**Background**

Our research group studies how small robots carry things for people indoors. We need a battery-driven robot cart: an open tray on four wheels that follows a walking person or is driven from a phone. Two carts a year are built, for our own experiments. They run in dry corridors and labs, over door sills and access ramps.

**Goals**

- Carry 5 kg, set down at mid-tray: either a picnic cooler (310 x 220 mm, 250 mm high) or a 400 x 300 mm crate, with 25 mm of finger room on each side.
- Reach 0.7 m/s on the level with full load, climb a 1:12 ramp, and cross an 8 mm sill from rest.
- Turn round on the spot in a passage 1.1 m wide.
- Keep its distance behind a person walking ahead, including when that person drifts to one side.
- Run 3 hours on a charge.
- Stop within 0.3 m on the level from full speed, without tipping, when a bystander hits an emergency stop. The stop must be reachable with any load aboard and take a 60 N palm.

**Constraints**

- At most 600 mm long and 500 mm wide over everything.
- Tray floor no higher than 210 mm, so that loading is easy and the cart stays steady.
- At most 6 kg empty. One person lifts it by the tray.
- Wheels and their mounts must survive three times their static load, as when the cart drops off a sill.
- Materials and bought parts for one cart: 600 euros at most.
- Our workshop does light sheet work and small machining. Its sheet cutter takes blanks up to 600 x 450 mm, and it can't weld. Students assemble the cart with hand tools and must be able to reach the electronics in a few minutes.

The designer's answer:

**What the cart must withstand**

I allow 4.9 kg for the empty cart, so it weighs 9.9 kg, or 97 N, loaded. With the load at mid-tray, each drive wheel carries about 28 N and each trailing wheel 21 N. Three times that is 84 N and 63 N; I design wheels and mounts for 85 N and 66 N.

**1. Two driven wheels and two omni wheels**

The passage decides the steering. A steered axle with 35 degrees of lock on this 324 mm wheelbase turns about a point 462 mm from the centre line, and the outer tray corner sweeps a circle of about 1.55 m. Two wheels driven equally fast in opposite directions turn the cart about the middle of their axle. The farthest tray corner is then 455 mm out, a circle of 0.91 m.

The other end must slide sideways. Swivel castors with 100 mm wheels sweep circles of about 170 mm. Beside a 200 mm chassis they make the cart 540 mm wide. Under it they lift the tray floor by about 70 mm, to over 250 mm. Omni wheels of 101.6 mm need no swivel room, so they stand beside the chassis and under the tray.

**2. A wide tray on a narrow box**

The tray is 518 x 368 mm inside, with walls 76 mm high. Set down centrally, the cooler has at least 29 mm on each side and the crate 34 mm, less 3.2 mm at the stop bracket's two screw heads. The chassis is 200 mm wide, which leaves room for all four wheels under the tray. The tray floor rests on the chassis walls, with its top at 184 mm.

**3. Fibreboard, doubled where wheels pull on it**

The cost aim and two carts a year rule out moulds. Folded aluminium would resist damp, but costs more and needs long bends. I choose laser-cut MDF with glued tabs: 6 mm for the tray and cross walls, 3 mm for chassis sides and base. The largest blank, 542 x 392 mm, fits the cutter.

A base of 6 mm throughout would add weight where no wheel pulls. Instead, a 3 mm doubler lies under the omni end and a 3 mm bed under the motors. The tray comes to about 1.6 kg.

**4. Motor and wheel size**

- Ramp: (97 x 0.083 + 97 x 0.02) / 2 x 0.086 m = 0.43 N m a wheel. The 12 V, 100:1 gearmotor is rated at 0.55 N m.
- Sill: the omni wheels are the hard case. About 47 N rests on the edge, which takes a push of 47 x 27.4 / 42.8 = 30 N, or 1.3 N m a drive wheel. The bridges' 2.9 A limit allows 1.7 N m.
- Speed: on 11.1 V the loaded motor turns at about 90 rpm. For 0.7 m/s the wheel needs a radius of about 74 mm. I take 86 mm, which gives 0.8 m/s and still clears the tray by 6 mm.

The wheel is two glued 6 mm MDF layers with six spokes and a rubber strip as tread.

**5. The wheel load stays off the motor shaft**

On the bare 6 mm motor shaft, the wheel's middle would lie 38.5 mm from the gearbox face. The moment is 85 x 38.5 = 3.3 N m, and the gearbox's own bushes would have to carry it.

So each wheel sits on an aluminium hub in a double-row 3802 bearing, whose middle is 17 mm from the wheel's. The milled housing is screwed through a steel bracket into the gearbox. The shaft carries only torque, through a set screw on its flat. Two snap rings fix the wheel's place without adjustment.

**6. Omni wheels on fixed stub axles**

The two rows of rollers touch the floor in turn, so the outer row sets the lever: 35 mm from the support. The moment is 66 x 35 = 2.3 N m, or 95 MPa in the 6.29 mm stainless axle. Bronze bushes run on it. The axle's head stops against the aluminium support, which sets 0.2 mm of end play on each side of the wheel.

**7. Stopping without pitching over**

The button faces up on a steel bracket outside the left tray wall, clear of any load. One contact cuts the motor supply. The other drops a relay that lays each motor across 3.9 ohm.

At 0.8 m/s a motor generates about 10.3 V, so 10.3 / (2.2 + 3.9) = 1.7 A flows, and the cart at first slows at about 2.5 m/s², or 3 m/s² with friction. I take the centre of mass as 0.22 m up and 0.14 m behind the drive axle, so the cart tips at about 6.2 m/s². Shorted motors could exceed that.

**8. Seeing the user, and the wiring**

Three ultrasonic sensors sit on the front wall under the tray's overhang. One looks ahead and two look 25 degrees outward, to notice a user who drifts. The controller board, with a Bluetooth module, stands on four standoffs. An 11.1 V, 5.2 Ah pack is strapped to the base.

Motor leads pass through windows in the cross member. Sensor leads follow the right wall, and the battery's plus lead and the stop cable the left, tied through the perforated sides. No cable crosses a moving joint.

**How the pieces are made**

- Panels: laser-cut MDF, with glued slots 0.3 mm wider than the sheet. Many screw holes are drilled in a jig.
- Brackets: laser-cut steel, bent once. Clinch nuts replace welded or loose ones.
- Hubs, axles, spacers and sleeves: turned. Bearing housings and axle supports: milled.
- Sensor brackets: printed in PETG without supports.
- Treads: bought rubber strip, cut to length and closed to a ring.
- Controller board: two-layer FR4, soldered.
- Bought: gearmotors, bearings, omni discs, bushes, sensors, battery, switches, connectors and fasteners.

**Assembly and service**

1. Glue the doubler and the interlocked walls to the base, then the motor bed between them.
2. Fit the sensors at the front, and the fuse, charging socket and main switch at the rear.
3. Build each hub, bearing, motor and bracket as a unit, slide it in through the chassis side and bolt it from below. Add the wheels.
4. Fit the axle supports, axles and omni wheels.
5. Fit the board, battery and wiring.
6. Screw the tray brackets to the chassis sides, the glued tray to them with four countersunk screws, then the stop bracket to the tray.

For service, the stop bracket comes off first, then the tray.

**Check against the brief**

- Cooler, crate and finger room: met, 29 - 3.2 = 25.8 mm at the least.
- 5 kg load: met at mid-tray. Even as a point load on a 200 mm strip of the tray floor it gives 49 x 194 / 4 / (200 x 6² / 6) = 2 of MDF's 23 MPa.
- Speed: 0.8 m/s calculated, to be tested.
- Ramp: met, 0.43 of 0.55 N m.
- Sill: torque is enough, but the tyres need a grip of about 0.6. To be tested.
- Turning: met, 0.91 m.
- Following a person and phone control: to be tested with the software.
- Running time: 57.7 Wh at an assumed 15 W gives 3.8 hours. For 3 hours, 57.7 / 3 - 15 = 4 W is left to hold the new brakes open. To be tested.
- Stop: 0.8² / 2.5 = 0.26 m by the resistors alone, whose pull fades with the speed, and an estimated 0.16 m with friction; to be tested on a fresh 12.6 V charge, which gives about 0.9 m/s. No tipping: met by calculation at mid-tray, at most 3.3 against 6.2 m/s². The button stands outside the tray, in reach with any load: met. The 60 N palm, on the button's outer edge, puts 60 x 45 / (39.2 x 2.5² / 6) = 66 of 235 MPa in its bracket at the screw holes: met. Sideways tipping isn't ruled out: the empty cart resists with 48 x 0.13 = 6.2 N m, and the palm brings 60 x 0.086 = 5.2 N m at the button's middle but 6.3 N m at its edge. Before release the button must move inward or the wheels outward.
- Size: met, 542 x 437 mm.
- Tray floor: met, 184 mm.
- Mass: 4.9 kg estimated, to be weighed.
- Lifting by the tray: met for the tray brackets, with shock 32.4 x 14 / (14.6 x 1.5² / 6) = 83 MPa against a yield of about 140; the tray's glued joints are to be tested.
- Triple wheel load: met by calculation. The motor bracket is highest, at 85 x 56 / (29.2 x 2.5² / 6) = 157 of 235 MPa.
- Cost: not costed. MDF, flat panels and stock drive parts serve it, but the parts list must be priced against the 600 euros before release.
- Workshop limits: met, no welding and every blank fits.
- Hand tools: enough for the students once the 18 clinch nuts and two hub bearings are in, which need a press.
- Quick access to the electronics: two bracket screws and four tray screws, to be timed.

Besides the sideways tipping under a palm, there are two weak spots I can't accept. The model that follows still has both, and they hold up its release:

- There is no parking brake, so the stopped cart at best stands on a 1:20 slope (4.8 N of friction against 4.8 N of pull) but creeps down 1:12 at an estimated 0.1 m/s, toward whoever is below. Each drive wheel needs a spring-applied brake of 0.8 N m, within the limits on mass, cost and running time: with the cart askew on the ramp, one wheel must hold 97 x 0.083 x 0.086 x √(0.5² + (0.14 / 0.272)²) = 0.5 N m.
- A load over the drive axle lowers the tipping limit to about 3.1 m/s², below the 3.3 m/s² of braking on a fresh charge. The new brakes must replace the resistors, not add to them: they slow the cart at 2 x 0.8 / 0.086 / 9.9 = 1.9 m/s², or 2.4 m/s² with friction, and stop it in 0.8² / (2 x 1.9) = 0.17 m, to be tested with the load forward.

A trade-off I accept: MDF must stay dry.

design.py (build123d, millimetres) builds the pieces and their assembly, and ends with product, the parts list, where each made piece names the folder of its shop programs. Its other words: bodies: what moves as one, the first standing still; joins: how the copies of a body hold; joints: a tree, each at 0 in the pose drawn; holds_by: the pair that keeps a setting, or hand, or load; flexible: thin and springy; stops: copies that meet at the end of a range; rolls: how it runs on the floor; cables: drawn only; order: each copy with the way it comes from, and how far; show: about six seconds of the product at work; along: threaded on before the wire is fixed; prop: only held or worked on; in_place: wound, tied or threaded where it sits; carries: the load of its use; yearly: how many are made in a year; spec: the ratings, loads, sizes and flows of such a product; drives: what moves each axis; tools: tool points with their payload. Part 1 of 2:

FILE: design.py
"""Caravan cargo cart: a laser-cut tray on a box chassis, with two driven wheels and two double omni wheels.

x runs toward the drive end, which leads; -y is the right side. Panels are modelled flat, as they are cut.
"""

from math import cos, radians, sin, sqrt, tan

from build123d import *


SIDES = (-1, 1)  # right, left
M2_5_CLEAR, M3_CLEAR, M4_CLEAR = 2.9, 3.4, 4.5
LEAD_IN, EDGE_BREAK = 0.5, 0.3

# Fibreboard
THICK, THIN = 6, 3
SLOT_PLAY = 0.3

# Tray
TRAY_L, TRAY_W, TRAY_H = 530, 380, 76
FLOOR_TOP = 184
LEDGE = 6
TRAY_TAB, SIDE_TAB_PITCH, END_TAB_PITCH = 48, 189, 123
TRAY_CORNER_TAB = 26
FLOOR_HOLE_X, FLOOR_HOLE_D = 115, 6
FLOOR_UNDER = FLOOR_TOP - THICK

# Tray brackets, with their countersunk screws under the load
ANGLE_T, ANGLE_BEND, ANGLE_W, ANGLE_LEG, ANGLE_HOLE = 1.5, 1.5, 20, 26, 14
ANGLE_XS = (-60, 50)
SINK_D = 9
CLINCH_HOLE = 5.4  # self-clinching nut M4

# Chassis
REAR_X, FRONT_X, CHASSIS_W = -237, 180, 200
BASE_TOP = 64
DOUBLER_END_X = 25
VENT, VENT_PITCH, VENT_COLUMNS = 3.3, 6.6, 51
VENT_X, VENT_Z = -219.5, 71  # the lowest hole at the rear
VENT_ROWS = 13  # above the fourth row
SIDE_TABS = ((-200, 40), (-110, 40), (-20, 40), (70, 40), (168, 12))  # x and width
WALL_TAB, WALL_TAB_PITCH, CHASSIS_CORNER_TAB = 40, 90, 38
CROSS_X, CROSS_EAR, LOCATING_TAB = 90, 18, 20  # cross member
LOOM_NOTCH, LOOM_NOTCH_R = 18, 4
LEAD_WINDOW_L, LEAD_WINDOW_W, LEAD_WINDOW_Z = 24, 14, 124  # each passes a motor's plug
CHASSIS_H = FLOOR_UNDER - BASE_TOP
INNER_Y = CHASSIS_W / 2 - THIN
BASE_Y = CHASSIS_W / 2 + LEDGE
BASE_UNDER = BASE_TOP - THIN
DOUBLER_UNDER = BASE_UNDER - THIN

# Drive wheels
DRIVE_X, DRIVE_R, WHEEL_FACE_Y = 139.5, 86, 142
TREAD_T, TREAD_W, TREAD_SHOULDER, GLUE_GAP = 8, 14, 3, 0.05
SPOKES, SPOKE_W, WINDOW_INNER_R, WINDOW_OUTER_R = 6, 15.5, 19.5, 65
SPOKE_ANGLE = 12.5
HUB_CIRCLE, HUB_SCREW_ANGLE = 19, 30
HUB_D, HUB_L, HUB_FLANGE, HUB_THREAD, HUB_SHOULDER_D = 26, 25, 5, 6, 17
SPIGOT_D, SPIGOT_L, SPIGOT_PLAY = 10, 4, 0.3
SET_SCREW_Z, SET_SCREW_ANGLE, SET_SCREW_L = -21, 90 - SPOKE_ANGLE, 5  # from the wheel's back and from a spoke
RIM_R = DRIVE_R - TREAD_T - GLUE_GAP
HUB_FACE_Y = WHEEL_FACE_Y - 2 * THICK

# Gearmotor of the 37D pattern: six M3 on a 31 circle, and a 6 mm D shaft 7 off centre, which carries torque only
GEARBOX_D, GEARBOX_L, CAN_D, CAN_L, CAP_D, CAP_L = 37, 26.5, 34.5, 31, 35, 15
MOTOR_CIRCLE, MOTOR_THREAD, SHAFT_OFFSET = 31, 5, 7
BOSS_D, BOSS_L = 12, 6
SHAFT_D, SHAFT_PLAY, SHAFT_OUT, SHAFT_IN, SHAFT_FLAT, SHAFT_FLAT_L = 6, 0.02, 22, 10, 2.5, 15.5
OUTLET_W, OUTLET_L, OUTLET_H = 8, 6, 1  # where the six flying leads leave the encoder cap

# Motor brackets, in an arch of each chassis side, on a bed that doubles the base plate between cross member and front
BRACKET_T, BRACKET_BEND, BRACKET_W, BRACKET_FOOT, BRACKET_PLAY = 2.5, 2.5, 40, 60, 1
FOOT_HOLES = [(x, y) for x in (-13, 13) for y in (20, 50)]
BRACKET_Y = CHASSIS_W / 2
MOTOR_FACE_Y = BRACKET_Y - BRACKET_T
OUTLET_Y = MOTOR_FACE_Y - GEARBOX_L - CAN_L - CAP_L / 2
MOTOR_Z = DRIVE_R + SHAFT_OFFSET
BED_TOP = BASE_TOP + THIN
MOTOR_RISE = MOTOR_Z - BED_TOP

# Wheel bearings 3802, on a k5 journal and in an H7 seat. The motor's shaft centres the housing before its screws are tightened
BEARING_BORE, BEARING_D, BEARING_W, INNER_RING_D, JOURNAL_PRESS = 15, 24, 7, 18, 0.01
HOUSING_L, HOUSING_BELOW, CHAMBER_D, CHAMBER_L, LIP_D, LIP_T, KEY_HOLE = 24, 16, 27, 12, 21.5, 1.5, 5
BORE_GROOVE_D, BORE_GROOVE_W, HUB_GROOVE_D, HUB_GROOVE_W = 25.2, 1.3, 14.3, 1.1  # DIN 472 and DIN 471
BORE_CLIP, HUB_CLIP = (1.2, 2.2, 5), (1, 1.4, 1.5)  # thickness, wall and gap of snap rings: they have no lugs, which would meet
HOUSING_H = HOUSING_BELOW + SHAFT_OFFSET + BRACKET_W / 2
BEARING_Z = HOUSING_L - LIP_T - BEARING_W  # its inner face, from the bracket
HUB_SHOULDER_Z = BRACKET_Y + HOUSING_L - LIP_T - HUB_FACE_Y
KEY_HOLE_Z = HUB_FACE_Y + SET_SCREW_Z - BRACKET_Y

# Omni wheels: 8 bore and eight holes on a 16 circle, the Tetrix hub pattern
OMNI_X, OMNI_R, OMNI_Y = -184, 50.8, 132
DISC_R, DISC_T, DISC_EDGE, DISC_BORE, DISC_CIRCLE, DISC_HOLES = 50, 12, 5, 8, 16, 8
ROLLERS, ROLLER_D, ROLLER_L = 10, 14, 20
POCKET_W, POCKET_R, POCKET_CORNER = 20.6, 36, 2.5
PIN_D, PIN_L, PIN_PLAY = 3, 25, 0.1
BODY_SCREW_R, BODY_SCREW_ANGLE, BODY_SCREW_D, BODY_SCREW_HEAD, BODY_SCREW_SEAT = 28, 72, 2.2, 4.6, 2
STAGGER = 90  # a quarter turn puts one row's rollers in the other's gaps
SPACER_D, SPACER_T, SPACER_BORE = 23, 6, 7
BUSH_D, BUSH_L, FLANGE_D, FLANGE_T, FLANGE_PLAY = 7.95, 9.5, 9.5, 1.2, 0.1  # each flange is trapped between spacer and disc
FLANGE_SEAT = SPACER_T / 2 - FLANGE_T
ROLLER_CIRCLE_R = OMNI_R - ROLLER_D / 2

# Stub axles and their supports. The axle's head stops on the support's inner face, which sets the end play
AXLE_BORE, AXLE_PLAY, END_PLAY = 6.35, 0.06, 0.2  # 1/4 inch bushes
AXLE_FLAT, AXLE_FLAT_L, AXLE_THREAD, AXLE_DRILL = 2.6, 36, 9.5, 12
AXLE_HEAD_D, AXLE_HEAD_T = 9.5, 3
SUPPORT_Y, SUPPORT_W, SUPPORT_L, SUPPORT_H = BASE_Y, 32, 38, 16
TONGUE_W, TONGUE_L, TONGUE_H, TONGUE_R, TONGUE_Y = 10, 24, 2.5, 3, 22
SUPPORT_HOLES = [(x, y) for x in (-11, 11) for y in (17, 31)]
AXLE_SET_SCREW_YS, AXLE_SET_SCREW_L = (9, 21), 6
SLEEVE_D, SLEEVE_BORE = 9.5, 6.5
SUPPORT_TOP = DOUBLER_UNDER - OMNI_R
AXLE_END_Y = OMNI_Y + FLANGE_SEAT + BUSH_L + END_PLAY
AXLE_L = AXLE_END_Y - SUPPORT_Y + SUPPORT_L  # under the head
SLEEVE_L = OMNI_Y - SPACER_T / 2 - DISC_T - END_PLAY - SUPPORT_Y

# Range sensors of the HC-SR04 pattern, under the leading overhang. Each stands on two posts, between which finger and thumb reach its plug
SONAR_L, SONAR_W, PCB_T, EYE_D, EYE_L, EYE_PITCH = 45, 20, 1.6, 16, 12, 26
SONAR_HOLES, SONAR_HOLE_D = ((-20.5, -8), (20.5, 8)), 2
SONAR_Z, SONAR_PITCH, SONAR_SPLAY, SONAR_RISE = 136, 62, 25, 24
SEAT_L, SEAT_W, SEAT_CORNER, FINGER_GAP, SEAT_PILOT, SEAT_PILOT_DEPTH = 48, 23, 3, 34, 1.5, 7
EAR_T, EAR_W, EAR_PITCH, SOLE_MARGIN = 4, 12, 38, 2
SONAR_WINDOW_L, SONAR_WINDOW_W = 26, 14

# Rear panel, as y and z
FUSE_AT, SWITCH_AT, JACK_AT = (65, 138), (15, 138), (-35, 138)
PANEL_BUSH_D, PANEL_BUSH_L, PANEL_PLAY = 12, 14, 0.3
FUSE_DEPTH, SWITCH_DEPTH, JACK_DEPTH = 32, 18, 16
FUSE_LUGS, SWITCH_LUGS, JACK_LUGS, LUG_L = 6, 10, 6, 6

STOP_X, STOP_REACH, STOP_BRACKET_W, STOP_LEG = 0, 26, 50, 50
STOP_HOLES = [(x, 20) for x in (-16, 16)]  # along the wall, and down from the rim
STOP_BUSH_D, STOP_BUSH_L, STOP_DEPTH, STOP_GRIP_L = 22, 16, 44, 8
STOP_BEZEL, STOP_TRAVEL = 8, 4
GLAND_Z, GLAND_D, GLAND_AF, GLAND_COLLAR, GLAND_L, GLAND_THREAD = 164, 12, 15, 4, 19, 8  # grips its cable in the left chassis side
RIM_Z = FLOOR_TOP + TRAY_H

# Battery and straps
BATTERY_X, BATTERY_W, BATTERY_L, BATTERY_H = 54, 46, 138, 37
STRAP_W, STRAP_T, STRAP_PITCH, STRAP_SLOT = 20, 1.5, 70, 3
BATTERY_LEAD_Z = 22
XT60_L, XT60_W, XT60_PITCH, XT60_GRIP = 16, 8, 7.2, 8
XT60_X, XT60_Z = VENT_X + 30 * VENT_PITCH, VENT_Z + 3.5 * VENT_PITCH  # tied to the left side

# Controller board
BOARD_X, BOARD_L, BOARD_W, BOARD_CORNER, BOARD_HOLE = -55, 130, 100, 3, 3.2
BOARD_HOLES = [(x, y) for x in (-60, 60) for y in (-45, 45)]
STANDOFF_L, STANDOFF_AF = 12, 5.5
BOARD_TOP = BASE_TOP + STANDOFF_L + PCB_T

# Keyed connectors, as poles, pitch, depth and height: JST VH for power, JST XH for motors and sensors
POWER, SUPPLY, STOP_LOOP = ((poles, 3.96, 8.5, 11) for poles in (2, 3, 4))
SIGNAL, MOTOR = ((poles, 2.5, 5.8, 7) for poles in (4, 6))
SHROUD, SOCKET_FLOOR, KEY_W, PLUG_GRIP, PLUG_SQUEEZE = 0.8, 2, 2, 4, 0.04
SUPPLY_SOCKET, CHARGER_SOCKET, STOP_SOCKET = (-57, 28, -90), (-57, 8, -90), (-36, 42, 0)  # x, y and turn on the board
MOTOR_SOCKETS = [(57, side * 24, side * 90) for side in SIDES]
SIGNAL_SOCKETS = [(-42 + 18 * k, -42, 0) for k in range(3)]
BOARD_SOCKETS = [(SUPPLY, SUPPLY_SOCKET), (POWER, CHARGER_SOCKET), (STOP_LOOP, STOP_SOCKET), *((MOTOR, at) for at in MOTOR_SOCKETS), *((SIGNAL, at) for at in SIGNAL_SOCKETS)]
LEG_HOLE, LEG_L = {3.96: 1.7, 2.5: 0.95}, 3.4  # holes by pitch

# Looms, tied through the perforations
TIE_ROW, TIE_W, TIE_T, TIE_REACH = 7, 2.5, 1, 12
TIE_COLUMNS = ((-1, 33), (-1, 42), (1, 14), (1, 20))  # side and column
LOOM_Z = VENT_Z + TIE_ROW * VENT_PITCH
SUPPLY_WIRE, MOTOR_LEADS, SIGNAL_CABLE, STOP_CABLE = 2.6, 4, 3.6, 6.4  # 1 mm2, 6 x 0.33 mm2, 4 x 0.25 mm2, 4 x 0.75 mm2

COOLER_AT, COOLER_TURN = (-8, 7), 2.3
COOLER_SECTIONS = ((0, 186, 278), (70, 199, 292), (140, 208, 302), (212, 206, 300))
COOLER_BOW, COOLER_CORNER, COOLER_EDGE = 7, 24, 4
COOLER_WALL = 18
RECESS_X, RECESS_Z, RECESS_DEPTH, RECESS_SLOPE = -38, 154, 6, 14
LID_W, LID_L, LID_H, LID_TAPER, LID_EDGE = 203, 290, 27, 2, 8
LID_PANEL_W, LID_PANEL_L, LID_PANEL_H, LID_CROWN_R = 169, 234, 9, 2000
BADGE_W, BADGE_L, BADGE_DEPTH = 24, 56, 1
PIVOT_Z, ARM_Y, ARM_T, BAR_X = 188.5, 147, 7, 107
PAD_R, PAD_TOP_W, LID_LUG_W, LID_LUG_H = 21, 35, 30, 5
CREASE_ANGLE, CREASE_SLOPE = 19, 4
ARM_OUTLINE = ((-20, -14), (30, -31), (112, -46), (117, -31), (42, 5), (15, 15), (9, 37), (-12, 37))
COOLER_H = COOLER_SECTIONS[-1][0]

# Standard fasteners, as head diameter, head height and key
BUTTON_HEAD = {3: (5.7, 1.65, 2), 4: (7.6, 2.2, 2.5)}  # ISO 7380
PAN_HEAD = {1.7: (3.2, 1.4), 2.2: (4.2, 1.8), 3: (5.6, 2.4)}  # tapping screws, and ISO 7045
CAP_HEAD = {2.5: (4.5, 2), 3: (5.5, 2.5)}  # ISO 4762, as high as the screw is thick
WASHER_T, WIDE_WASHER_T = 0.5, 1

UP = (Align.CENTER, Align.CENTER, Align.MIN)
DOWN = (Align.CENTER, Align.CENTER, Align.MAX)
ABOVE = (Align.CENTER, Align.MIN)
BELOW = (Align.CENTER, Align.MAX)


def polar(radius, angle):
    return radius * cos(radians(angle)), radius * sin(radians(angle))


def round_edges(part, radius):
    return part.edges().filter_by(GeomType.CIRCLE).filter_by(lambda edge: abs(edge.radius - radius) < 1e-6)


def tab(width, length):
    """Hangs from y = 0, with a lead-in at its tip."""
    with BuildSketch() as outline:
        Rectangle(width, length, align=BELOW)
        chamfer(outline.vertices().group_by(Axis.Y)[0], LEAD_IN)
    return outline.sketch


# ---------------------------------------------------------------- Tray

TRAY_SCREWS = [(x, side * (INNER_Y - ANGLE_HOLE)) for side in SIDES for x in ANGLE_XS]


def make_tray_floor():
    with BuildPart() as floor:
        with BuildSketch():
            Rectangle(TRAY_L + 2 * LEDGE, TRAY_W + 2 * LEDGE)
            with GridLocations(SIDE_TAB_PITCH, TRAY_W - THICK, 3, 2):
                Rectangle(TRAY_TAB + SLOT_PLAY, THICK + SLOT_PLAY, mode=Mode.SUBTRACT)
            with GridLocations(TRAY_L - THICK, END_TAB_PITCH, 2, 3):
                Rectangle(THICK + SLOT_PLAY, TRAY_TAB + SLOT_PLAY, mode=Mode.SUBTRACT)
            with Locations((CROSS_X, 0)), GridLocations(0, WALL_TAB_PITCH, 1, 2):
                Rectangle(THICK + 2 * SLOT_PLAY, LOCATING_TAB + 2 * SLOT_PLAY, mode=Mode.SUBTRACT)
            with Locations((FLOOR_HOLE_X, 0)):
                Circle(FLOOR_HOLE_D / 2, mode=Mode.SUBTRACT)
        extrude(amount=THICK)
        with Locations([(x, y, THICK) for x, y in TRAY_SCREWS]):
            CounterSinkHole(M4_CLEAR / 2, SINK_D / 2, counter_sink_angle=90)
    return floor.part


def make_tray_side():
    with BuildPart() as wall:
        with BuildSketch():
            Rectangle(TRAY_L, TRAY_H, align=ABOVE)
            with GridLocations(SIDE_TAB_PITCH, 0, 3, 1):
                add(tab(TRAY_TAB, THICK))
            with Locations((0, TRAY_H / 2)), GridLocations(TRAY_L - THICK, 0, 2, 1):
                Rectangle(THICK, TRAY_CORNER_TAB + SLOT_PLAY, mode=Mode.SUBTRACT)
        extrude(amount=THICK)
    return wall.part


def make_tray_left_side():
    with BuildPart() as wall:
        add(make_tray_side())
        with Locations([(STOP_X + x, TRAY_H - down, THICK) for x, down in STOP_HOLES]):
            Hole(M4_CLEAR / 2)
    return wall.part


def make_tray_end():
    with BuildPart() as wall:
        with BuildSketch():
            Rectangle(TRAY_W - 2 * THICK, TRAY_H, align=ABOVE)
            with GridLocations(END_TAB_PITCH, 0, 3, 1):
                add(tab(TRAY_TAB, THICK))
            with Locations((0, TRAY_H / 2)):
                Rectangle(TRAY_W, TRAY_CORNER_TAB)
        extrude(amount=THICK)
    return wall.part


def bent_angle(width, foot, leg, thickness, radius):
    """Sheet bent square: the foot lies on z = 0 along +y, the leg stands on y = 0."""
    with BuildPart() as angle:
        with BuildSketch(Plane.YZ) as section:
            Polygon((0, 0), (foot, 0), (foot, thickness), (thickness, thickness), (thickness, leg), (0, leg), align=None)
            fillet(section.vertices().sort_by_distance((thickness, thickness, 0))[0], radius)
            fillet(section.vertices().sort_by_distance((0, 0, 0))[0], radius + thickness)
        extrude(amount=width / 2, both=True)
    return angle.part


def make_tray_bracket():
    with BuildPart() as bracket:
        add(bent_angle(ANGLE_W, ANGLE_LEG, ANGLE_LEG, ANGLE_T, ANGLE_BEND))
        with Locations(Pos(0, ANGLE_HOLE, ANGLE_T), Plane.XZ.location * Pos(0, ANGLE_HOLE)):
            Hole(CLINCH_HOLE / 2, ANGLE_T)
    return bracket.part


def make_stop_bracket():
    with BuildPart() as bracket:
        add(bent_angle(STOP_BRACKET_W, STOP_REACH, STOP_LEG, BRACKET_T, BRACKET_BEND))
        with BuildSketch(), Locations((0, STOP_REACH)):
            Circle(STOP_BRACKET_W / 2)
            Rectangle(STOP_BRACKET_W, STOP_BRACKET_W, align=BELOW, mode=Mode.SUBTRACT)
        extrude(amount=BRACKET_T)
        with Locations((0, STOP_REACH)):
            Hole((STOP_BUSH_D + PANEL_PLAY) / 2)
        with Locations(Plane.XZ), Locations(STOP_HOLES):
            Hole(CLINCH_HOLE / 2, BRACKET_T)
    return bracket.part


# ---------------------------------------------------------------- Chassis

WALL_XS = (REAR_X + THICK / 2, CROSS_X, FRONT_X - THICK / 2)
FOOT_SCREWS = [(DRIVE_X + x, side * (BRACKET_Y - y)) for side in SIDES for x, y in FOOT_HOLES]
SUPPORT_SCREWS = [(OMNI_X + x, side * (SUPPORT_Y - y)) for side in SIDES for x, y in SUPPORT_HOLES]
STANDOFFS = [(BOARD_X + x, y) for x, y in BOARD_HOLES]


def lower_plate(end_x):
    """The outline and the screw holes that base plate and doubler share."""
    with BuildSketch() as plate:
        with Locations((REAR_X - LEDGE, 0)):
            Rectangle(end_x - REAR_X + LEDGE, 2 * BASE_Y, align=(Align.MIN, Align.CENTER))
        with Locations(SUPPORT_SCREWS):
            Circle(M4_CLEAR / 2, mode=Mode.SUBTRACT)
        with Locations(STANDOFFS):
            Circle(M3_CLEAR / 2, mode=Mode.SUBTRACT)
    return plate.sketch


def make_base_plate():
    with BuildPart() as plate:
        with BuildSketch():
            add(lower_plate(FRONT_X))
            for x, width in SIDE_TABS:
                with Locations((x, 0)), GridLocations(0, CHASSIS_W - THIN, 1, 2):
                    Rectangle(width + SLOT_PLAY, THIN + SLOT_PLAY, mode=Mode.SUBTRACT)
            with Locations([(x, 0) for x in WALL_XS]), GridLocations(0, WALL_TAB_PITCH, 1, 2):
                Rectangle(THICK + SLOT_PLAY, WALL_TAB + SLOT_PLAY, mode=Mode.SUBTRACT)
            with Locations((BATTERY_X, 0)), GridLocations(BATTERY_W + STRAP_SLOT, STRAP_PITCH, 2, 2):
                Rectangle(STRAP_SLOT, STRAP_W + 1, mode=Mode.SUBTRACT)
            with Locations(FOOT_SCREWS):
                Circle(M4_CLEAR / 2, mode=Mode.SUBTRACT)
        extrude(amount=THIN)
    return plate.part


def make_base_doubler():
    with BuildPart() as plate:
        with BuildSketch():
            add(lower_plate(DOUBLER_END_X))
            with Locations([(OMNI_X, side * (SUPPORT_Y - TONGUE_Y)) for side in SIDES]):
                RectangleRounded(TONGUE_W + SLOT_PLAY, TONGUE_L + SLOT_PLAY, TONGUE_R, mode=Mode.SUBTRACT)
        extrude(amount=THIN)
    return plate.part


def make_motor_bed():
    _, behind, ahead = WALL_XS
    with BuildPart() as bed:
        with BuildSketch():
            with Locations(((behind + ahead) / 2, 0)):
                Rectangle(ahead - behind - THICK - SLOT_PLAY, 2 * INNER_Y - SLOT_PLAY)
            with Locations(FOOT_SCREWS):
                Circle(M4_CLEAR / 2, mode=Mode.SUBTRACT)
        extrude(amount=THIN)
    return bed.part


def make_chassis_side():
    arch = BRACKET_W + BRACKET_PLAY
    with BuildPart() as side:
        with BuildSketch():
            with Locations((REAR_X, 0)):
                Rectangle(FRONT_X - REAR_X, CHASSIS_H, align=Align.MIN)
            for x, width in SIDE_TABS:
                with Locations((x, 0)):
                    add(tab(width, THIN))
            with Locations((WALL_XS[0], CHASSIS_H / 2), (WALL_XS[-1], CHASSIS_H / 2)):
                Rectangle(THICK, CHASSIS_CORNER_TAB + SLOT_PLAY, mode=Mode.SUBTRACT)
            with Locations((CROSS_X, CHASSIS_H)):
                Rectangle(THICK + SLOT_PLAY, CROSS_EAR, align=BELOW, mode=Mode.SUBTRACT)
            with Locations((STOP_X, GLAND_Z - BASE_TOP)):
                Circle((GLAND_D + PANEL_PLAY) / 2, mode=Mode.SUBTRACT)
            with Locations((DRIVE_X, MOTOR_Z - BASE_TOP)):
                Circle(arch / 2, mode=Mode.SUBTRACT)
                Rectangle(arch, MOTOR_Z - BASE_TOP, align=BELOW, mode=Mode.SUBTRACT)
            with Locations([(x, CHASSIS_H - ANGLE_HOLE) for x in ANGLE_XS]):
                Circle(M4_CLEAR / 2, mode=Mode.SUBTRACT)
            with Locations((VENT_X, VENT_Z - BASE_TOP)), GridLocations(VENT_PITCH, VENT_PITCH, VENT_COLUMNS, VENT_ROWS, align=Align.MIN):
                Rectangle(VENT, VENT, mode=Mode.SUBTRACT)
        extrude(amount=THIN, clean=False)
    return side.part


def chassis_wall():
    """A wall between the chassis sides, with its two tabs for the base plate."""
    with BuildSketch() as wall:
        Rectangle(2 * INNER_Y, CHASSIS_H, align=ABOVE)
        with GridLocations(WALL_TAB_PITCH, 0, 2, 1):
            add(tab(WALL_TAB, THIN))
    return wall.sketch


def make_chassis_front():
    with BuildPart() as wall:
        with BuildSketch():
            add(chassis_wall())
            with Locations((0, CHASSIS_H / 2)):
                Rectangle(CHASSIS_W, CHASSIS_CORNER_TAB)
            with Locations((0, SONAR_Z - BASE_TOP)), GridLocations(SONAR_PITCH, 0, 3, 1):
                SlotOverall(SONAR_WINDOW_L, SONAR_WINDOW_W, mode=Mode.SUBTRACT)
                with GridLocations(0, EAR_PITCH, 1, 2):
                    Circle(M3_CLEAR / 2, mode=Mode.SUBTRACT)
        extrude(amount=THICK)
    return wall.part


def make_chassis_rear():
    with BuildPart() as wall:
        with BuildSketch():
            add(chassis_wall())
            with Locations((0, CHASSIS_H / 2)):
                Rectangle(CHASSIS_W, CHASSIS_CORNER_TAB)
            with Locations((0, -BASE_TOP)), Locations(FUSE_AT, SWITCH_AT, JACK_AT):
                Circle((PANEL_BUSH_D + PANEL_PLAY) / 2, mode=Mode.SUBTRACT)
        extrude(amount=THICK)
    return wall.part


def make_cross_member():
    with BuildPart() as wall:
        with BuildSketch():
            add(chassis_wall())
            with Locations((0, CHASSIS_H)):
                Rectangle(CHASSIS_W, CROSS_EAR, align=BELOW)
                with GridLocations(WALL_TAB_PITCH, 0, 2, 1):
                    add(tab(LOCATING_TAB, THICK - LEAD_IN), rotation=180)
            with Locations((-INNER_Y, LOOM_Z - BASE_TOP)):
                RectangleRounded(2 * LOOM_NOTCH, LOOM_NOTCH, LOOM_NOTCH_R, mode=Mode.SUBTRACT)
            with Locations([(side * OUTLET_Y, LEAD_WINDOW_Z - BASE_TOP) for side in SIDES]):
                SlotOverall(LEAD_WINDOW_L, LEAD_WINDOW_W, mode=Mode.SUBTRACT)
        extrude(amount=THICK)
    return wall.part


# ---------------------------------------------------------------- Drives

HUB_HOLES = [polar(HUB_CIRCLE / 2, HUB_SCREW_ANGLE + 360 / SPOKES * k) for k in range(SPOKES)]
MOTOR_HOLES = [polar(MOTOR_CIRCLE / 2, 60 * k) for k in range(6)]
HOUSING_HOLES = [(x, y + SHAFT_OFFSET) for x, y in MOTOR_HOLES[:4]]  # from the shaft; the two lowest screws lie under the housing
SET_SCREW_SEAT = Rot(Z=SET_SCREW_ANGLE) * Pos(0, 0, SET_SCREW_Z) * Rot(Y=90)  # z points outward along the set screw
CAP_END = Pos(0, 0, -GEARBOX_L - CAN_L - CAP_L) * Rot(Y=180)  # z points out of the encoder cap


def spoked_disc():
    with BuildSketch() as disc:
        Circle(RIM_R)
        Circle(WINDOW_OUTER_R, mode=Mode.SUBTRACT)
        with PolarLocations(RIM_R / 2, SPOKES):
            Rectangle(WINDOW_OUTER_R, SPOKE_W)
        Circle(WINDOW_INNER_R)
        with Locations(HUB_HOLES):
            Circle(M2_5_CLEAR / 2, mode=Mode.SUBTRACT)
    return disc.sketch


def make_wheel_face():
    with BuildPart() as layer:
        extrude(spoked_disc(), amount=THICK)
    return layer.part


def make_wheel_back():
    with BuildPart() as layer:
        extrude(spoked_disc(), amount=THICK)
        Hole((SPIGOT_D + SPIGOT_PLAY) / 2)
    return layer.part


def make_tread():
    """An extruded rubber strip with round edges, closed to a ring."""
    with BuildPart() as tread:
        with BuildSketch(Plane.XZ), Locations((DRIVE_R - TREAD_T / 2, 0)):
            RectangleRounded(TREAD_T, TREAD_W, TREAD_SHOULDER)
        revolve(axis=Axis.Z)
    return tread.part


def make_drive_hub():
    journal = (BEARING_BORE + JOURNAL_PRESS) / 2
    with BuildPart() as hub:
        Cylinder(HUB_D / 2, HUB_FLANGE, align=DOWN)
        Cylinder(HUB_SHOULDER_D / 2, -HUB_SHOULDER_Z, align=DOWN)
        Cylinder(journal, HUB_L, align=DOWN)
        Cylinder(SPIGOT_D / 2, SPIGOT_L, align=UP)
        Hole(SHAFT_D / 2)
        ends = [round_edges(hub, journal).sort_by(Axis.Z)[0], round_edges(hub, SPIGOT_D / 2).sort_by(Axis.Z)[-1]]
        chamfer(round_edges(hub, HUB_D / 2) + round_edges(hub, SHAFT_D / 2) + ends, LEAD_IN)
        with BuildSketch(Plane.XY.offset(HUB_SHOULDER_Z - BEARING_W)):
            Circle(HUB_D / 2)
            Circle(HUB_GROOVE_D / 2, mode=Mode.SUBTRACT)
        extrude(amount=-HUB_GROOVE_W, mode=Mode.SUBTRACT)
        with Locations(HUB_HOLES):
            Hole(2.5 / 2, HUB_THREAD)
        with Locations(SET_SCREW_SEAT):
            Cylinder(4 / 2, HUB_D, align=UP, mode=Mode.SUBTRACT)
    return hub.part


def make_bearing_housing():
    """The origin lies on the shaft's axis, in the face that bears on the motor bracket."""
    with BuildPart() as housing:
        with BuildSketch(), Locations((0, HOUSING_H / 2 - HOUSING_BELOW)):
            SlotOverall(HOUSING_H, BRACKET_W, rotation=90)
        extrude(amount=HOUSING_L)
        Hole(LIP_D / 2)
        Hole(BEARING_D / 2, HOUSING_L - LIP_T)
        Hole(CHAMBER_D / 2, CHAMBER_L)
        chamfer(round_edges(housing, BEARING_D / 2).sort_by(Axis.Z)[0], LEAD_IN)
        with Locations((0, 0, BEARING_Z)):
            Cylinder(BORE_GROOVE_D / 2, BORE_GROOVE_W, align=DOWN, mode=Mode.SUBTRACT)
        with Locations(HOUSING_HOLES):
            Hole(M3_CLEAR / 2)
        with Locations(Pos(0, 0, KEY_HOLE_Z) * Rot(X=-90)):  # for the set screw and its key
            Cylinder(KEY_HOLE / 2, HOUSING_H, align=UP, mode=Mode.SUBTRACT)
    return housing.part


def make_bearing_inner_ring():
    with BuildPart() as ring:
        Cylinder(INNER_RING_D / 2, BEARING_W, align=UP)
        Hole(BEARING_BORE / 2)
        chamfer(round_edges(ring, BEARING_BORE / 2), EDGE_BREAK)
    return ring.part


def make_bearing_outer_ring():
    """With balls and seals."""
    with BuildPart() as ring:
        Cylinder(BEARING_D / 2, BEARING_W, align=UP)
        chamfer(round_edges(ring, BEARING_D / 2), EDGE_BREAK)
        Hole(INNER_RING_D / 2 + 0.05)
        with Locations((0, 0, 0), (0, 0, BEARING_W)):
            Hole(BEARING_D / 2 - 1.5, EDGE_BREAK)
    return ring.part


def make_motor_bracket():
    with BuildPart() as bracket:
        add(bent_angle(BRACKET_W, BRACKET_FOOT, MOTOR_RISE, BRACKET_T, BRACKET_BEND))
        with BuildSketch(Plane.XZ), Locations((0, MOTOR_RISE)):
            Circle(BRACKET_W / 2)
        extrude(amount=-BRACKET_T)
        with BuildSketch(Plane.XZ), Locations((0, MOTOR_RISE)):
            with Locations(MOTOR_HOLES):
                Circle(M3_CLEAR / 2)
            with Locations((0, -SHAFT_OFFSET)):
                Circle((BOSS_D + SPIGOT_PLAY) / 2)
        extrude(amount=-BRACKET_T, mode=Mode.SUBTRACT)
        with Locations(FOOT_HOLES):
            Hole(CLINCH_HOLE / 2, BRACKET_T)
    return bracket.part


def make_gearmotor():
    with BuildPart() as motor:
        Cylinder(GEARBOX_D / 2, GEARBOX_L, align=DOWN)
        with Locations((0, 0, -GEARBOX_L)):
            Cylinder(CAN_D / 2, CAN_L, align=DOWN)
        chamfer(round_edges(motor, GEARBOX_D / 2), LEAD_IN)
        with Locations((0, -SHAFT_OFFSET)):
            Cylinder(BOSS_D / 2, BOSS_L, align=UP)
            Hole(SHAFT_D / 2 + SHAFT_PLAY, SHAFT_IN)
        chamfer(round_edges(motor, BOSS_D / 2).sort_by(Axis.Z)[-1], LEAD_IN)
        with Locations(MOTOR_HOLES):
            Hole(3 / 2, MOTOR_THREAD)
    return motor.part


def make_motor_shaft():
    with BuildPart() as shaft:
        with Locations((0, 0, -SHAFT_IN)):
            Cylinder((SHAFT_D - SHAFT_PLAY) / 2, SHAFT_IN + SHAFT_OUT, align=UP)
        chamfer(shaft.edges().sort_by(Axis.Z)[-1], EDGE_BREAK)
        with Locations((SHAFT_FLAT, 0, SHAFT_OUT)):
            Box(SHAFT_D, SHAFT_D, SHAFT_FLAT_L, align=(Align.MIN, Align.CENTER, Align.MAX), mode=Mode.SUBTRACT)
    return shaft.part


def make_encoder_cap():
    with BuildPart() as cap:
        Cylinder(CAP_D / 2, CAP_L, align=DOWN)
        fillet(cap.edges().sort_by(Axis.Z)[-1], 2)
        with Locations((0, 0, -CAP_L / 2)):
            Box(OUTLET_W, CAP_D / 2 + OUTLET_H, OUTLET_L, align=(Align.CENTER, Align.MIN, Align.CENTER))
    return cap.part


# ---------------------------------------------------------------- Omni wheels

ROLLER_SEATS = [Rot(Z=360 / ROLLERS * k) * Pos(ROLLER_CIRCLE_R, 0) * Rot(X=-90) for k in range(ROLLERS)]
OUTER_BODY_SCREWS = [polar(BODY_SCREW_R, BODY_SCREW_ANGLE + 120 * k) for k in range(3)]
INNER_BODY_SCREWS = [(-x, -y) for x, y in OUTER_BODY_SCREWS]
SPACER_HOLES = [polar(DISC_CIRCLE / 2, 90 * k) for k in range(4)]


def disc_half(way, heads, tips):
    """One moulded half of an omni disc, on that side of z = 0, with the seats that trap the roller pins."""
    with BuildPart() as half:
        with BuildSketch():
            Circle(DISC_R)
        extrude(amount=way * DISC_T / 2)
        fillet(half.edges().sort_by(Axis.Z)[-1 if way > 0 else 0], DISC_EDGE)
        with BuildSketch():
            with PolarLocations(POCKET_R, ROLLERS):
                RectangleRounded(2 * ROLLER_D, POCKET_W, POCKET_CORNER, align=(Align.MIN, Align.CENTER))
            Circle(DISC_BORE / 2)
            with PolarLocations(DISC_CIRCLE / 2, DISC_HOLES):
                Circle(M3_CLEAR / 2)
            with Locations(heads + tips):
                Circle(BODY_SCREW_D / 2)
        extrude(amount=way * DISC_T, mode=Mode.SUBTRACT)
        with Locations([(x, y, way * DISC_T / 2) for x, y in heads]):
            Hole(BODY_SCREW_HEAD / 2, BODY_SCREW_SEAT)
        with Locations(ROLLER_SEATS):
            Cylinder(PIN_D / 2, PIN_L, mode=Mode.SUBTRACT)
    return half.part


def make_omni_face():
    return disc_half(1, OUTER_BODY_SCREWS, INNER_BODY_SCREWS)


def make_omni_back():
    return disc_half(-1, INNER_BODY_SCREWS, OUTER_BODY_SCREWS)


def make_roller():
    # The rubber is moulded over a hard sleeve, which runs on the pin; both are one solid here
    bore, end = (PIN_D + PIN_PLAY) / 2, ROLLER_L / 2
    end_r = sqrt(OMNI_R**2 - end**2) - ROLLER_CIRCLE_R  # the barrel follows the wheel's circle
    with BuildPart() as roller:
        with BuildSketch(Plane.XZ) as section:
            with BuildLine():
                Polyline((end_r, end), (bore, end), (bore, -end), (end_r, -end))
                ThreePointArc((end_r, -end), (ROLLER_D / 2, 0), (end_r, end))
            make_face()
            fillet(section.vertices().group_by(Axis.X)[-1], 0.8)
        revolve(axis=Axis.Z)
    return roller.part


def make_roller_pin():
    with BuildPart() as pin:
        Cylinder(PIN_D / 2, PIN_L)
    return pin.part


def make_omni_spacer():
    with BuildPart() as spacer:
        Cylinder(SPACER_D / 2, SPACER_T)
        Hole(SPACER_BORE / 2)
        chamfer(round_edges(spacer, SPACER_D / 2), LEAD_IN)
        with Locations((0, 0, SPACER_T / 2), (0, 0, -SPACER_T / 2)):
            Hole((FLANGE_D + FLANGE_PLAY) / 2, FLANGE_T)
        chamfer(round_edges(spacer, (FLANGE_D + FLANGE_PLAY) / 2).sort_by(Axis.Z)[::3], EDGE_BREAK)
        with Locations(SPACER_HOLES):
            Hole(3 / 2)
    return spacer.part


def make_axle_bush():
    with BuildPart() as bush:
        Cylinder(BUSH_D / 2, BUSH_L, align=UP)
        Cylinder(FLANGE_D / 2, FLANGE_T, align=UP)
        chamfer([round_edges(bush, BUSH_D / 2).sort_by(Axis.Z)[-1], round_edges(bush, FLANGE_D / 2).sort_by(Axis.Z)[0]], EDGE_BREAK)
        Hole(AXLE_BORE / 2)
    return bush.part


def make_omni_axle():
    with BuildPart() as axle:
        Cylinder((AXLE_BORE - AXLE_PLAY) / 2, AXLE_L, align=DOWN)
        with Locations((0, 0, -AXLE_L)):
            Cylinder(AXLE_HEAD_D / 2, AXLE_HEAD_T, align=DOWN)
        chamfer(axle.edges().filter_by(GeomType.CIRCLE).sort_by(Axis.Z)[::3], EDGE_BREAK)
        CounterSinkHole(4 / 2, 4 / 2 + EDGE_BREAK, AXLE_THREAD, counter_sink_angle=90)
        Cylinder(3.3 / 2, AXLE_DRILL, align=DOWN, mode=Mode.SUBTRACT)
        with Locations((0, -AXLE_FLAT, -AXLE_L - AXLE_HEAD_T)):
            Box(AXLE_HEAD_D, AXLE_HEAD_D, AXLE_FLAT_L, align=(Align.CENTER, Align.MAX, Align.MIN), mode=Mode.SUBTRACT)
    return axle.part


def make_thrust_sleeve():
    with BuildPart() as sleeve:
        Cylinder(SLEEVE_D / 2, SLEEVE_L, align=UP)
        Hole(SLEEVE_BORE / 2)
        chamfer(round_edges(sleeve, SLEEVE_BORE / 2), EDGE_BREAK)
    return sleeve.part


def make_axle_support():
    """The origin is the outer mouth of the axle's bore, which runs along +y."""
    with BuildPart() as support:
        with Locations((0, 0, SUPPORT_TOP)):
            Box(SUPPORT_W, SUPPORT_L, SUPPORT_H, align=(Align.CENTER, Align.MIN, Align.MAX))
        with BuildSketch(Plane.XY.offset(SUPPORT_TOP)), Locations((0, TONGUE_Y)):
            RectangleRounded(TONGUE_W, TONGUE_L, TONGUE_R)
        extrude(amount=TONGUE_H)
        chamfer(support.edges().group_by(Axis.Z)[-1], LEAD_IN)
        with Locations(Pos(0, SUPPORT_L) * Rot(X=-90)):
            CounterSinkHole(AXLE_BORE / 2, AXLE_BORE / 2 + LEAD_IN, counter_sink_angle=90)
        with Locations(SUPPORT_HOLES):
            Hole(4 / 2)
        with Locations([(0, y) for y in AXLE_SET_SCREW_YS]):
            Cylinder(4 / 2, SUPPORT_H, align=DOWN, mode=Mode.SUBTRACT)
    return support.part


# ---------------------------------------------------------------- Sensors


def sonar_seat(splay):
    """Where the back of a range sensor lies on its bracket."""
    return Pos(SONAR_RISE * tan(radians(splay)), 0, SONAR_RISE) * Rot(Y=splay)


def sensor_bracket(splay):
    seat = Plane(sonar_seat(splay))
    with BuildPart() as bracket:
        with BuildSketch(seat):
            RectangleRounded(SEAT_L, SEAT_W, SEAT_CORNER)
            Rectangle(FINGER_GAP, SEAT_W, mode=Mode.SUBTRACT)
        extrude(amount=-2 * SONAR_RISE)
        split(bisect_by=Plane.XY, keep=Keep.TOP)
        with BuildSketch():
            RectangleRounded(SEAT_L / cos(radians(splay)) + 2 * SOLE_MARGIN, SEAT_W + 2 * SOLE_MARGIN, SEAT_CORNER)
            SlotCenterToCenter(EAR_PITCH, EAR_W, rotation=90)
            SlotOverall(SONAR_WINDOW_L, SONAR_WINDOW_W, mode=Mode.SUBTRACT)
            with GridLocations(0, EAR_PITCH, 1, 2):
                Circle(M3_CLEAR / 2, mode=Mode.SUBTRACT)
        extrude(amount=EAR_T)
        with Locations(seat), Locations(*SONAR_HOLES):
            Hole(SEAT_PILOT / 2, SEAT_PILOT_DEPTH)
    return bracket.part


def make_sensor_bracket():
    return sensor_bracket(0)


def make_angled_bracket():
    return sensor_bracket(SONAR_SPLAY)


def make_range_sensor():
    with BuildPart() as sensor:
        Box(SONAR_L, SONAR_W, PCB_T, align=UP)
        with Locations(*SONAR_HOLES):
            Hole(SONAR_HOLE_D / 2)
        with Locations((0, 7, PCB_T)):
            Box(10, 3.5, 3.5, align=UP)  # crystal
        with Locations(Rot(Y=180)):
            add(make_socket(SIGNAL))
    return sensor.part


def make_transducer():
    with BuildPart() as can:
        Cylinder(EYE_D / 2, EYE_L, align=UP)
        fillet(can.edges().sort_by(Axis.Z)[-1], 0.8)
        with Locations((0, 0, EYE_L)):
            Hole(EYE_D / 2 - 1.5, 1)
    return can.part


# ---------------------------------------------------------------- Electrics


def make_controller_board():
    with BuildPart() as board:
        with BuildSketch():
            RectangleRounded(BOARD_L, BOARD_W, BOARD_CORNER)
            with Locations(BOARD_HOLES):
                Circle(BOARD_HOLE / 2, mode=Mode.SUBTRACT)
            for kind, (x, y, turn) in BOARD_SOCKETS:
                poles, pitch, _, _ = kind
                with Locations(Pos(x, y) * Rot(Z=turn)), GridLocations(pitch, 0, poles, 1):
                    Circle(LEG_HOLE[pitch] / 2, mode=Mode.SUBTRACT)
        extrude(amount=PCB_T)
    return board.part


def socket_length(kind):
    poles, pitch, _, _ = kind
    return (poles - 1) * pitch + 4.9


def plug_section(kind, squeeze=0):
    """A plug's outline, with the rib that keys it."""
    depth = kind[2] - 2 * SHROUD
    with BuildSketch() as section:
        Rectangle(socket_length(kind) - 2 * SHROUD + squeeze, depth + squeeze)
        with Locations((0, -depth / 2)):
            Rectangle(KEY_W, SHROUD, align=BELOW)
    return section.sketch


def make_socket(kind):
    poles, pitch, depth, height = kind
    with BuildPart() as socket:
        Box(socket_length(kind), depth, height, align=UP)
        with GridLocations(pitch, 0, poles, 1):
            Box(LEG_HOLE[pitch] * 0.67, LEG_HOLE[pitch] * 0.67, LEG_L, align=DOWN)
        with BuildSketch(Plane.XY.offset(height)):
            add(plug_section(kind))
        extrude(amount=SOCKET_FLOOR - height, mode=Mode.SUBTRACT)
    return socket.part


def make_plug(kind):
    """The origin lies in the mouth of its socket."""
    _, _, depth, height = kind
    with BuildPart() as plug:
        extrude(plug_section(kind, PLUG_SQUEEZE), amount=SOCKET_FLOOR - height)
        Box(socket_length(kind), depth, PLUG_GRIP, align=UP)
    return plug.part


def xt60_section(length, width):
    """Keyed by two bevelled corners."""
    with BuildSketch() as section:
        Rectangle(length, width)
        chamfer(section.vertices().group_by(Axis.X)[-1], width / 4)
    return section.sketch


def make_battery_socket():
    with BuildPart() as socket:
        extrude(xt60_section(XT60_L, XT60_W), amount=-2 * XT60_GRIP)
        extrude(xt60_section(XT60_L - 2 * SHROUD, XT60_W - 2 * SHROUD), amount=-XT60_GRIP, mode=Mode.SUBTRACT)
    return socket.part


def make_battery_plug():
    with BuildPart() as plug:
        extrude(xt60_section(XT60_L, XT60_W), amount=XT60_GRIP)
        extrude(xt60_section(XT60_L - 2 * SHROUD + PLUG_SQUEEZE, XT60_W - 2 * SHROUD + PLUG_SQUEEZE), amount=-XT60_GRIP)
    return plug.part


def make_battery():
    with BuildPart() as battery:
        Box(BATTERY_W, BATTERY_L, BATTERY_H, align=UP)
        fillet(battery.edges(), 2)
    return battery.part


def make_battery_strap():
    """Drawn tight round the battery and the base plate under it."""
    with BuildPart() as strap:
        with BuildSketch(Plane.XZ), Locations((0, (BATTERY_H - THIN) / 2)):
            RectangleRounded(BATTERY_W + 2 * STRAP_T, BATTERY_H + THIN + 2 * STRAP_T, 2 * STRAP_T)
            Rectangle(BATTERY_W, BATTERY_H + THIN, mode=Mode.SUBTRACT)
        extrude(amount=STRAP_W / 2, both=True)
        with Locations((0, 0, BATTERY_H + STRAP_T)):
            Box(BATTERY_W * 0.75, STRAP_W, STRAP_T, align=UP)  # the hook-and-loop lap
    return strap.part


def make_tie(rows, reach):
    """Through two perforations so many rows apart; the origin lies on the chassis side's inner face."""
    opening = rows * VENT_PITCH - VENT
    with BuildPart() as tie:
        with BuildSketch(Plane.YZ), Locations(((reach - THIN) / 2, 0)):
            RectangleRounded(reach + THIN + 2 * TIE_T, opening + 2 * TIE_T, 1.5 * TIE_T)
            Rectangle(reach + THIN, opening, mode=Mode.SUBTRACT)
        extrude(amount=TIE_W / 2, both=True)
        with Locations((0, reach - 3, opening / 2 + TIE_T)):
            Box(4.5, 4.5, 3.5, align=UP)
    return tie.part


def solder_lugs(depth, pitch, count=2):
    """The terminals behind a panel part, whose z points out of the panel."""
    with BuildPart() as lugs:
        with Locations((0, 0, -depth)), GridLocations(pitch, 0, count, 1):
            Box(0.8, 4, LUG_L, align=DOWN)
    return lugs.part


def make_main_switch():
    """The origin lies on the panel's inner face."""
    with BuildPart() as switch:
        Box(28, 15, SWITCH_DEPTH, align=DOWN)
        Cylinder(PANEL_BUSH_D / 2, PANEL_BUSH_L, align=UP)
        with Locations(Pos(0, 0, PANEL_BUSH_L - 2) * Rot(Y=8)):
            Cone(2, 3, 16, align=UP)
            with Locations((0, 0, 16)):
                Sphere(3.1)
        add(solder_lugs(SWITCH_DEPTH, SWITCH_LUGS, 3))
    return switch.part


def make_fuse_holder():
    with BuildPart() as holder:
        Cylinder(8, 3, align=UP)
        Cylinder(5.5, 11, align=UP)
        fillet(holder.edges().sort_by(Axis.Z)[-1], 1)
        Cylinder(PANEL_BUSH_D / 2, PANEL_BUSH_L, align=DOWN)
        Cylinder(5.2, FUSE_DEPTH, align=DOWN)
        add(solder_lugs(FUSE_DEPTH, FUSE_LUGS))
    return holder.part


def make_charge_socket():
    with BuildPart() as jack:
        Cylinder(8, 2, align=UP)
        Cylinder(PANEL_BUSH_D / 2, PANEL_BUSH_L, align=DOWN)
        Cylinder(5, JACK_DEPTH, align=DOWN)
        Hole(5.7 / 2, 8)  # takes a 5.5 x 2.1 barrel plug
        Cylinder(2 / 2, 8, align=DOWN)
        add(solder_lugs(JACK_DEPTH, JACK_LUGS))
    return jack.part


def make_stop_switch():
    with BuildPart() as switch:
        Cylinder(14.5, STOP_BEZEL, align=UP)
        chamfer(switch.edges().sort_by(Axis.Z)[-1], 1.5)
        Cylinder(STOP_BUSH_D / 2, STOP_BUSH_L, align=DOWN)
        Cylinder(10, STOP_DEPTH, align=DOWN)
        Hole(7.1, 8)
        with Locations((0, 0, -STOP_DEPTH)):  # the terminal cover's cord grip
            Cone(STOP_CABLE / 2 + 2, 7, STOP_GRIP_L, align=DOWN)
    return switch.part


def make_stop_button():
    with BuildPart() as button:
        with Locations((0, 0, STOP_BEZEL + STOP_TRAVEL)):
            Cylinder(19, 11, align=UP)
            fillet(button.edges().sort_by(Axis.Z)[-1], 7)
            Cylinder(7, 16, align=DOWN)
    return button.part


def make_cable_gland():
    with BuildPart() as gland:
        Cylinder(GLAND_AF / 2 - 0.5, GLAND_L, align=UP)
        fillet(gland.edges().sort_by(Axis.Z)[-1], 3)
        with Locations((0, 0, 0), (0, 0, 2 * GLAND_COLLAR)):  # body and cap nut
            add(hexagon(GLAND_AF, GLAND_COLLAR))
        Cylinder(GLAND_D / 2, GLAND_THREAD, align=DOWN)
        Hole(STOP_CABLE / 2 + 0.05)
    return gland.part


# ---------------------------------------------------------------- Fasteners


def hexagon(across_flats, height):
    with BuildPart() as prism:
        with BuildSketch():
            RegularPolygon(across_flats / 2, 6, major_radius=False)
        extrude(amount=height)
    return prism.part

def make_button_screw(d, length):
    head_d, head_h, key = BUTTON_HEAD[d]
    with BuildPart() as screw:
        with BuildSketch(Plane.XZ):
            with BuildLine():
                Polyline((0.65 * key, head_h), (0, head_h), (0, -length), (d / 2, -length), (d / 2, 0), (head_d / 2, 0), (head_d / 2, 0.15 * head_h))
                RadiusArc((head_d / 2, 0.15 * head_h), (0.65 * key, head_h), -head_d / 2)
            make_face()
        revolve(axis=Axis.Z)
        with Locations((0, 0, 0.3 * head_h)):
            add(hexagon(key, head_h), mode=Mode.SUBTRACT)
    return screw.part


def make_pan_screw(d, length):
    head_d, head_h = PAN_HEAD[d]
    with BuildPart() as screw:
        Cylinder(head_d / 2, head_h, align=UP)
        fillet(screw.edges().sort_by(Axis.Z)[-1], head_h / 2)
        Cylinder(d / 2, length, align=DOWN)
        with Locations((0, 0, head_h)), PolarLocations(0, 2, angular_range=180):
            Box(d, d / 4, head_h / 2, align=DOWN, mode=Mode.SUBTRACT)
    return screw.part


def make_cap_screw(d, length):
    head_d, key = CAP_HEAD[d]
    with BuildPart() as screw:
        Cylinder(head_d / 2, d, align=UP)
        chamfer(screw.edges().sort_by(Axis.Z)[-1], d / 10)
        Cylinder(d / 2, length, align=DOWN)
        with Locations((0, 0, 0.45 * d)):
            add(hexagon(key, d), mode=Mode.SUBTRACT)
    return screw.part


def make_tray_screw():
    with BuildPart() as screw:  # ISO 10642 M4 x 10
        Cone(4 / 2, 8.96 / 2, 2.48, align=DOWN)
        Cylinder(4 / 2, 10, align=DOWN)
        add(hexagon(2.5, -1.8), mode=Mode.SUBTRACT)
    return screw.part


def make_set_screw(length):
    with BuildPart() as screw:  # ISO 4026 M4
        Cylinder(4 / 2, length, align=DOWN)
        chamfer(screw.edges().sort_by(Axis.Z)[0], 0.48)
        add(hexagon(2, -2.3), mode=Mode.SUBTRACT)
    return screw.part


def make_washer(bore, outside, thickness):
    with BuildPart() as washer:
        Cylinder(outside / 2, thickness, align=UP)
        Hole(bore / 2)
    return washer.part


def make_snap_ring(bore, thickness, wall, gap):
    with BuildPart() as ring:
        add(make_washer(bore, bore + 2 * wall, thickness))
        Box(bore, gap, thickness, align=(Align.MIN, Align.CENTER, Align.MIN), mode=Mode.SUBTRACT)
    return ring.part


def make_nut(d, across_flats, height):
    with BuildPart() as nut:
        add(hexagon(across_flats, height))
        Hole(d / 2)
    return nut.part


def make_lock_nut():
    with BuildPart() as nut:  # ISO 10511 M3
        add(hexagon(5.5, 2.4))
        Cylinder(5.2 / 2, 4, align=UP)
        Hole(3 / 2)
    return nut.part


def make_clinch_nut():
    with BuildPart() as nut:
        Cylinder(7.9 / 2, 2, align=UP)
        Cylinder(CLINCH_HOLE / 2, 0.9, align=DOWN)
        Hole(4 / 2)
    return nut.part


# ---------------------------------------------------------------- The load


def bowed(width, length, corner=COOLER_CORNER):
    """The cooler's plan: four shallow arcs with round corners."""
    x, y = width / 2 - COOLER_BOW / 2, length / 2 - COOLER_BOW * 1.4
    with BuildSketch() as plan:
        with BuildLine():
            for s in SIDES:
                ThreePointArc((-x, s * y), (0, s * length / 2), (x, s * y))
                ThreePointArc((s * x, -y), (s * width / 2, 0), (s * x, y))
        make_face()
        fillet(plan.vertices(), corner)
    return plan.sketch


def cooler_loft(across, along):
    """The cooler's outer form, drawn in on each side by these amounts."""
    with BuildPart() as form:
        for z, width, length in COOLER_SECTIONS:
            with BuildSketch(Plane.XY.offset(z)):
                add(bowed(width - 2 * across, length - 2 * along))
        loft()
    return form.part


def make_cooler_body():
    end = COOLER_SECTIONS[-1][2] / 2
    with BuildPart() as recesses:
        for y, grow in ((end - 3 * RECESS_DEPTH, -RECESS_SLOPE), (end + RECESS_DEPTH, RECESS_SLOPE)):
            with BuildSketch(Plane.XZ.offset(y)), Locations((RECESS_X - grow, RECESS_Z - grow)):
                RectangleRounded(LID_W, COOLER_H, 12, align=Align.MIN)
        loft()
        mirror(about=Plane.XZ)
        add(cooler_loft(-2, RECESS_DEPTH), mode=Mode.SUBTRACT)
    with BuildPart() as body:
        add(cooler_loft(0, 0))
        fillet(body.edges().group_by(Axis.Z)[0] + body.edges().group_by(Axis.Z)[-1], COOLER_EDGE)
        add(recesses.part, mode=Mode.SUBTRACT)
        with BuildSketch(Plane.XZ), Locations((0, PIVOT_Z)):  # the pads under the handle
            Polygon((PAD_R, 0), (PAD_TOP_W / 2, COOLER_H - PIVOT_Z), (-PAD_TOP_W / 2, COOLER_H - PIVOT_Z), (-PAD_R, 0), align=None)
            Circle(PAD_R - 2)
        extrude(amount=ARM_Y, both=True)
        with BuildSketch(Plane.XY.offset(COOLER_H)):
            add(bowed(LID_W - 3 * COOLER_WALL, LID_L - 3 * COOLER_WALL))
        extrude(amount=COOLER_WALL - COOLER_H, mode=Mode.SUBTRACT)
    return body.part


def make_cooler_lid():
    with BuildPart() as panel:
        extrude(bowed(LID_PANEL_W, LID_PANEL_L, 4), amount=2 * LID_H)
        with Locations((0, 0, LID_H + LID_PANEL_H - LID_CROWN_R)):
            Sphere(LID_CROWN_R, rotation=(90, 0, 0), mode=Mode.INTERSECT)
        fillet(panel.faces().sort_by(Axis.Z)[-1].edges(), 2.5)
    with BuildPart() as lid:
        for z, less in ((0, 0), (LID_H, 2 * LID_TAPER)):
            with BuildSketch(Plane.XY.offset(z)):
                add(bowed(LID_W - less, LID_L - less))
        loft()
        fillet(lid.edges().group_by(Axis.Z)[-1], LID_EDGE)
        fillet(lid.edges().group_by(Axis.Z)[0], 1.5)
        add(panel.part)
        with BuildSketch(Plane.XY.offset(LID_H + LID_PANEL_H - BADGE_DEPTH)):
            RectangleRounded(BADGE_W, BADGE_L, 2)
        extrude(amount=2 * BADGE_DEPTH, mode=Mode.SUBTRACT)
        with BuildSketch():  # the lugs that the handle locks over
            RectangleRounded(LID_LUG_W, 2 * ARM_Y - 1, 1)
        extrude(amount=LID_LUG_H)
        extrude(bowed(LID_W - 3 * COOLER_WALL - 1, LID_L - 3 * COOLER_WALL - 1), amount=-10)
    return lid.part


def make_cooler_handle():
    with BuildSketch() as arm:
        Polygon(*ARM_OUTLINE, align=None)
        fillet(arm.vertices().sort_by_distance((*ARM_OUTLINE[0], 0))[0], 20)
        fillet([v for v in arm.vertices() if v.X > 0 or v.Y > 20], 3)
    with BuildPart() as handle:
        with BuildSketch(Plane.XZ):
            add(arm.sketch)
        extrude(amount=ARM_Y + ARM_T, both=True)
        with BuildSketch(Plane.YZ.rotated((0, CREASE_ANGLE, 0))):  # each arm falls away on both sides of a crease
            crest, edge = ARM_Y + ARM_T, ARM_Y + ARM_T - BAR_X * tan(radians(CREASE_SLOPE))
            Polygon((crest, 0), (edge, BAR_X), (-edge, BAR_X), (-crest, 0), (-edge, -BAR_X), (edge, -BAR_X), align=None)
        extrude(amount=LID_W, both=True, mode=Mode.INTERSECT)
        fillet([e for e in handle.edges() if abs(e.center().Y) > ARM_Y and e.length < BAR_X], 1.5)
        with BuildSketch(Plane.XY), Locations((BAR_X, 0)):
            RectangleRounded(LID_W, 2 * ARM_Y, 4, align=(Align.MAX, Align.CENTER))
        extrude(amount=COOLER_H, both=True, mode=Mode.SUBTRACT)
    return handle.part


def make_cooler_rivet():
    with BuildPart() as rivet:
        Cylinder(4.5, 2, align=UP)
        fillet(rivet.edges().sort_by(Axis.Z)[-1], 1.8)
        with Locations((0, 0, 2)):
            Hole(1.5, 1.5)
    return rivet.part


# ---------------------------------------------------------------- Places

FLIP = Rot(Y=180)


def lengthwise(y, z, thickness):
    """A panel along the cart, centred on y."""
    return Pos(0, y + thickness / 2, z) * Plane.XZ.location


def crosswise(x, z):
    """A thick panel across the cart, centred on x."""
    return Pos(x - THICK / 2, 0, z) * Plane.YZ.location


def inboard(side, x, y, z):
    """On that side, upright, with +y toward the middle of the cart."""
    return Pos(x, side * y, z) * Rot(Z=90 + 90 * side)


def outboard(side, x, y, z):
    """On that side, with +z pointing outward and +y up."""
    return inboard(side, x, y, z) * Plane.XZ.location


def rear_panel(at, inward=0):
    """On the rear panel, with +z pointing backward and +y up."""
    return Plane((REAR_X + inward, *at), x_dir=(0, -1, 0), z_dir=(-1, 0, 0)).location


def on_board(x, y, turn):
    return Pos(BOARD_X + x, y, BOARD_TOP) * Rot(Z=turn)


MOTORS = [outboard(side, DRIVE_X, MOTOR_FACE_Y, MOTOR_Z) for side in SIDES]
MOTOR_BRACKETS = [inboard(side, DRIVE_X, BRACKET_Y, BED_TOP) for side in SIDES]
HOUSINGS = [outboard(side, DRIVE_X, BRACKET_Y, DRIVE_R) for side in SIDES]
BEARINGS = [housing * Pos(0, 0, BEARING_Z) for housing in HOUSINGS]
HUBS = [outboard(side, DRIVE_X, HUB_FACE_Y, DRIVE_R) * Rot(Z=SPOKE_ANGLE) for side in SIDES]
OMNIS = [outboard(side, OMNI_X, OMNI_Y, OMNI_R) for side in SIDES]
DISCS = [omni * turn * Pos(0, 0, (SPACER_T + DISC_T) / 2) for omni in OMNIS for turn in (Location(), Rot(Z=STAGGER) * FLIP)]
SUPPORTS = [inboard(side, OMNI_X, SUPPORT_Y, OMNI_R) for side in SIDES]
TRAY_BRACKETS = [inboard(side, x, INNER_Y, FLOOR_UNDER) * FLIP for side in SIDES for x in ANGLE_XS]
SONAR_MOUNTS = [Pos(FRONT_X, y, SONAR_Z) * Plane.YZ.location * Rot(Z=turn) for y, turn in ((-SONAR_PITCH, 180), (0, 0), (SONAR_PITCH, 0))]
SONARS = [mount * sonar_seat(splay) for mount, splay in zip(SONAR_MOUNTS, (SONAR_SPLAY, 0, SONAR_SPLAY))]
SONAR_EARS = [mount * Pos(0, s * EAR_PITCH / 2) for mount in SONAR_MOUNTS for s in SIDES]
STOP_BRACKET = Pos(STOP_X, TRAY_W / 2, RIM_Z) * FLIP
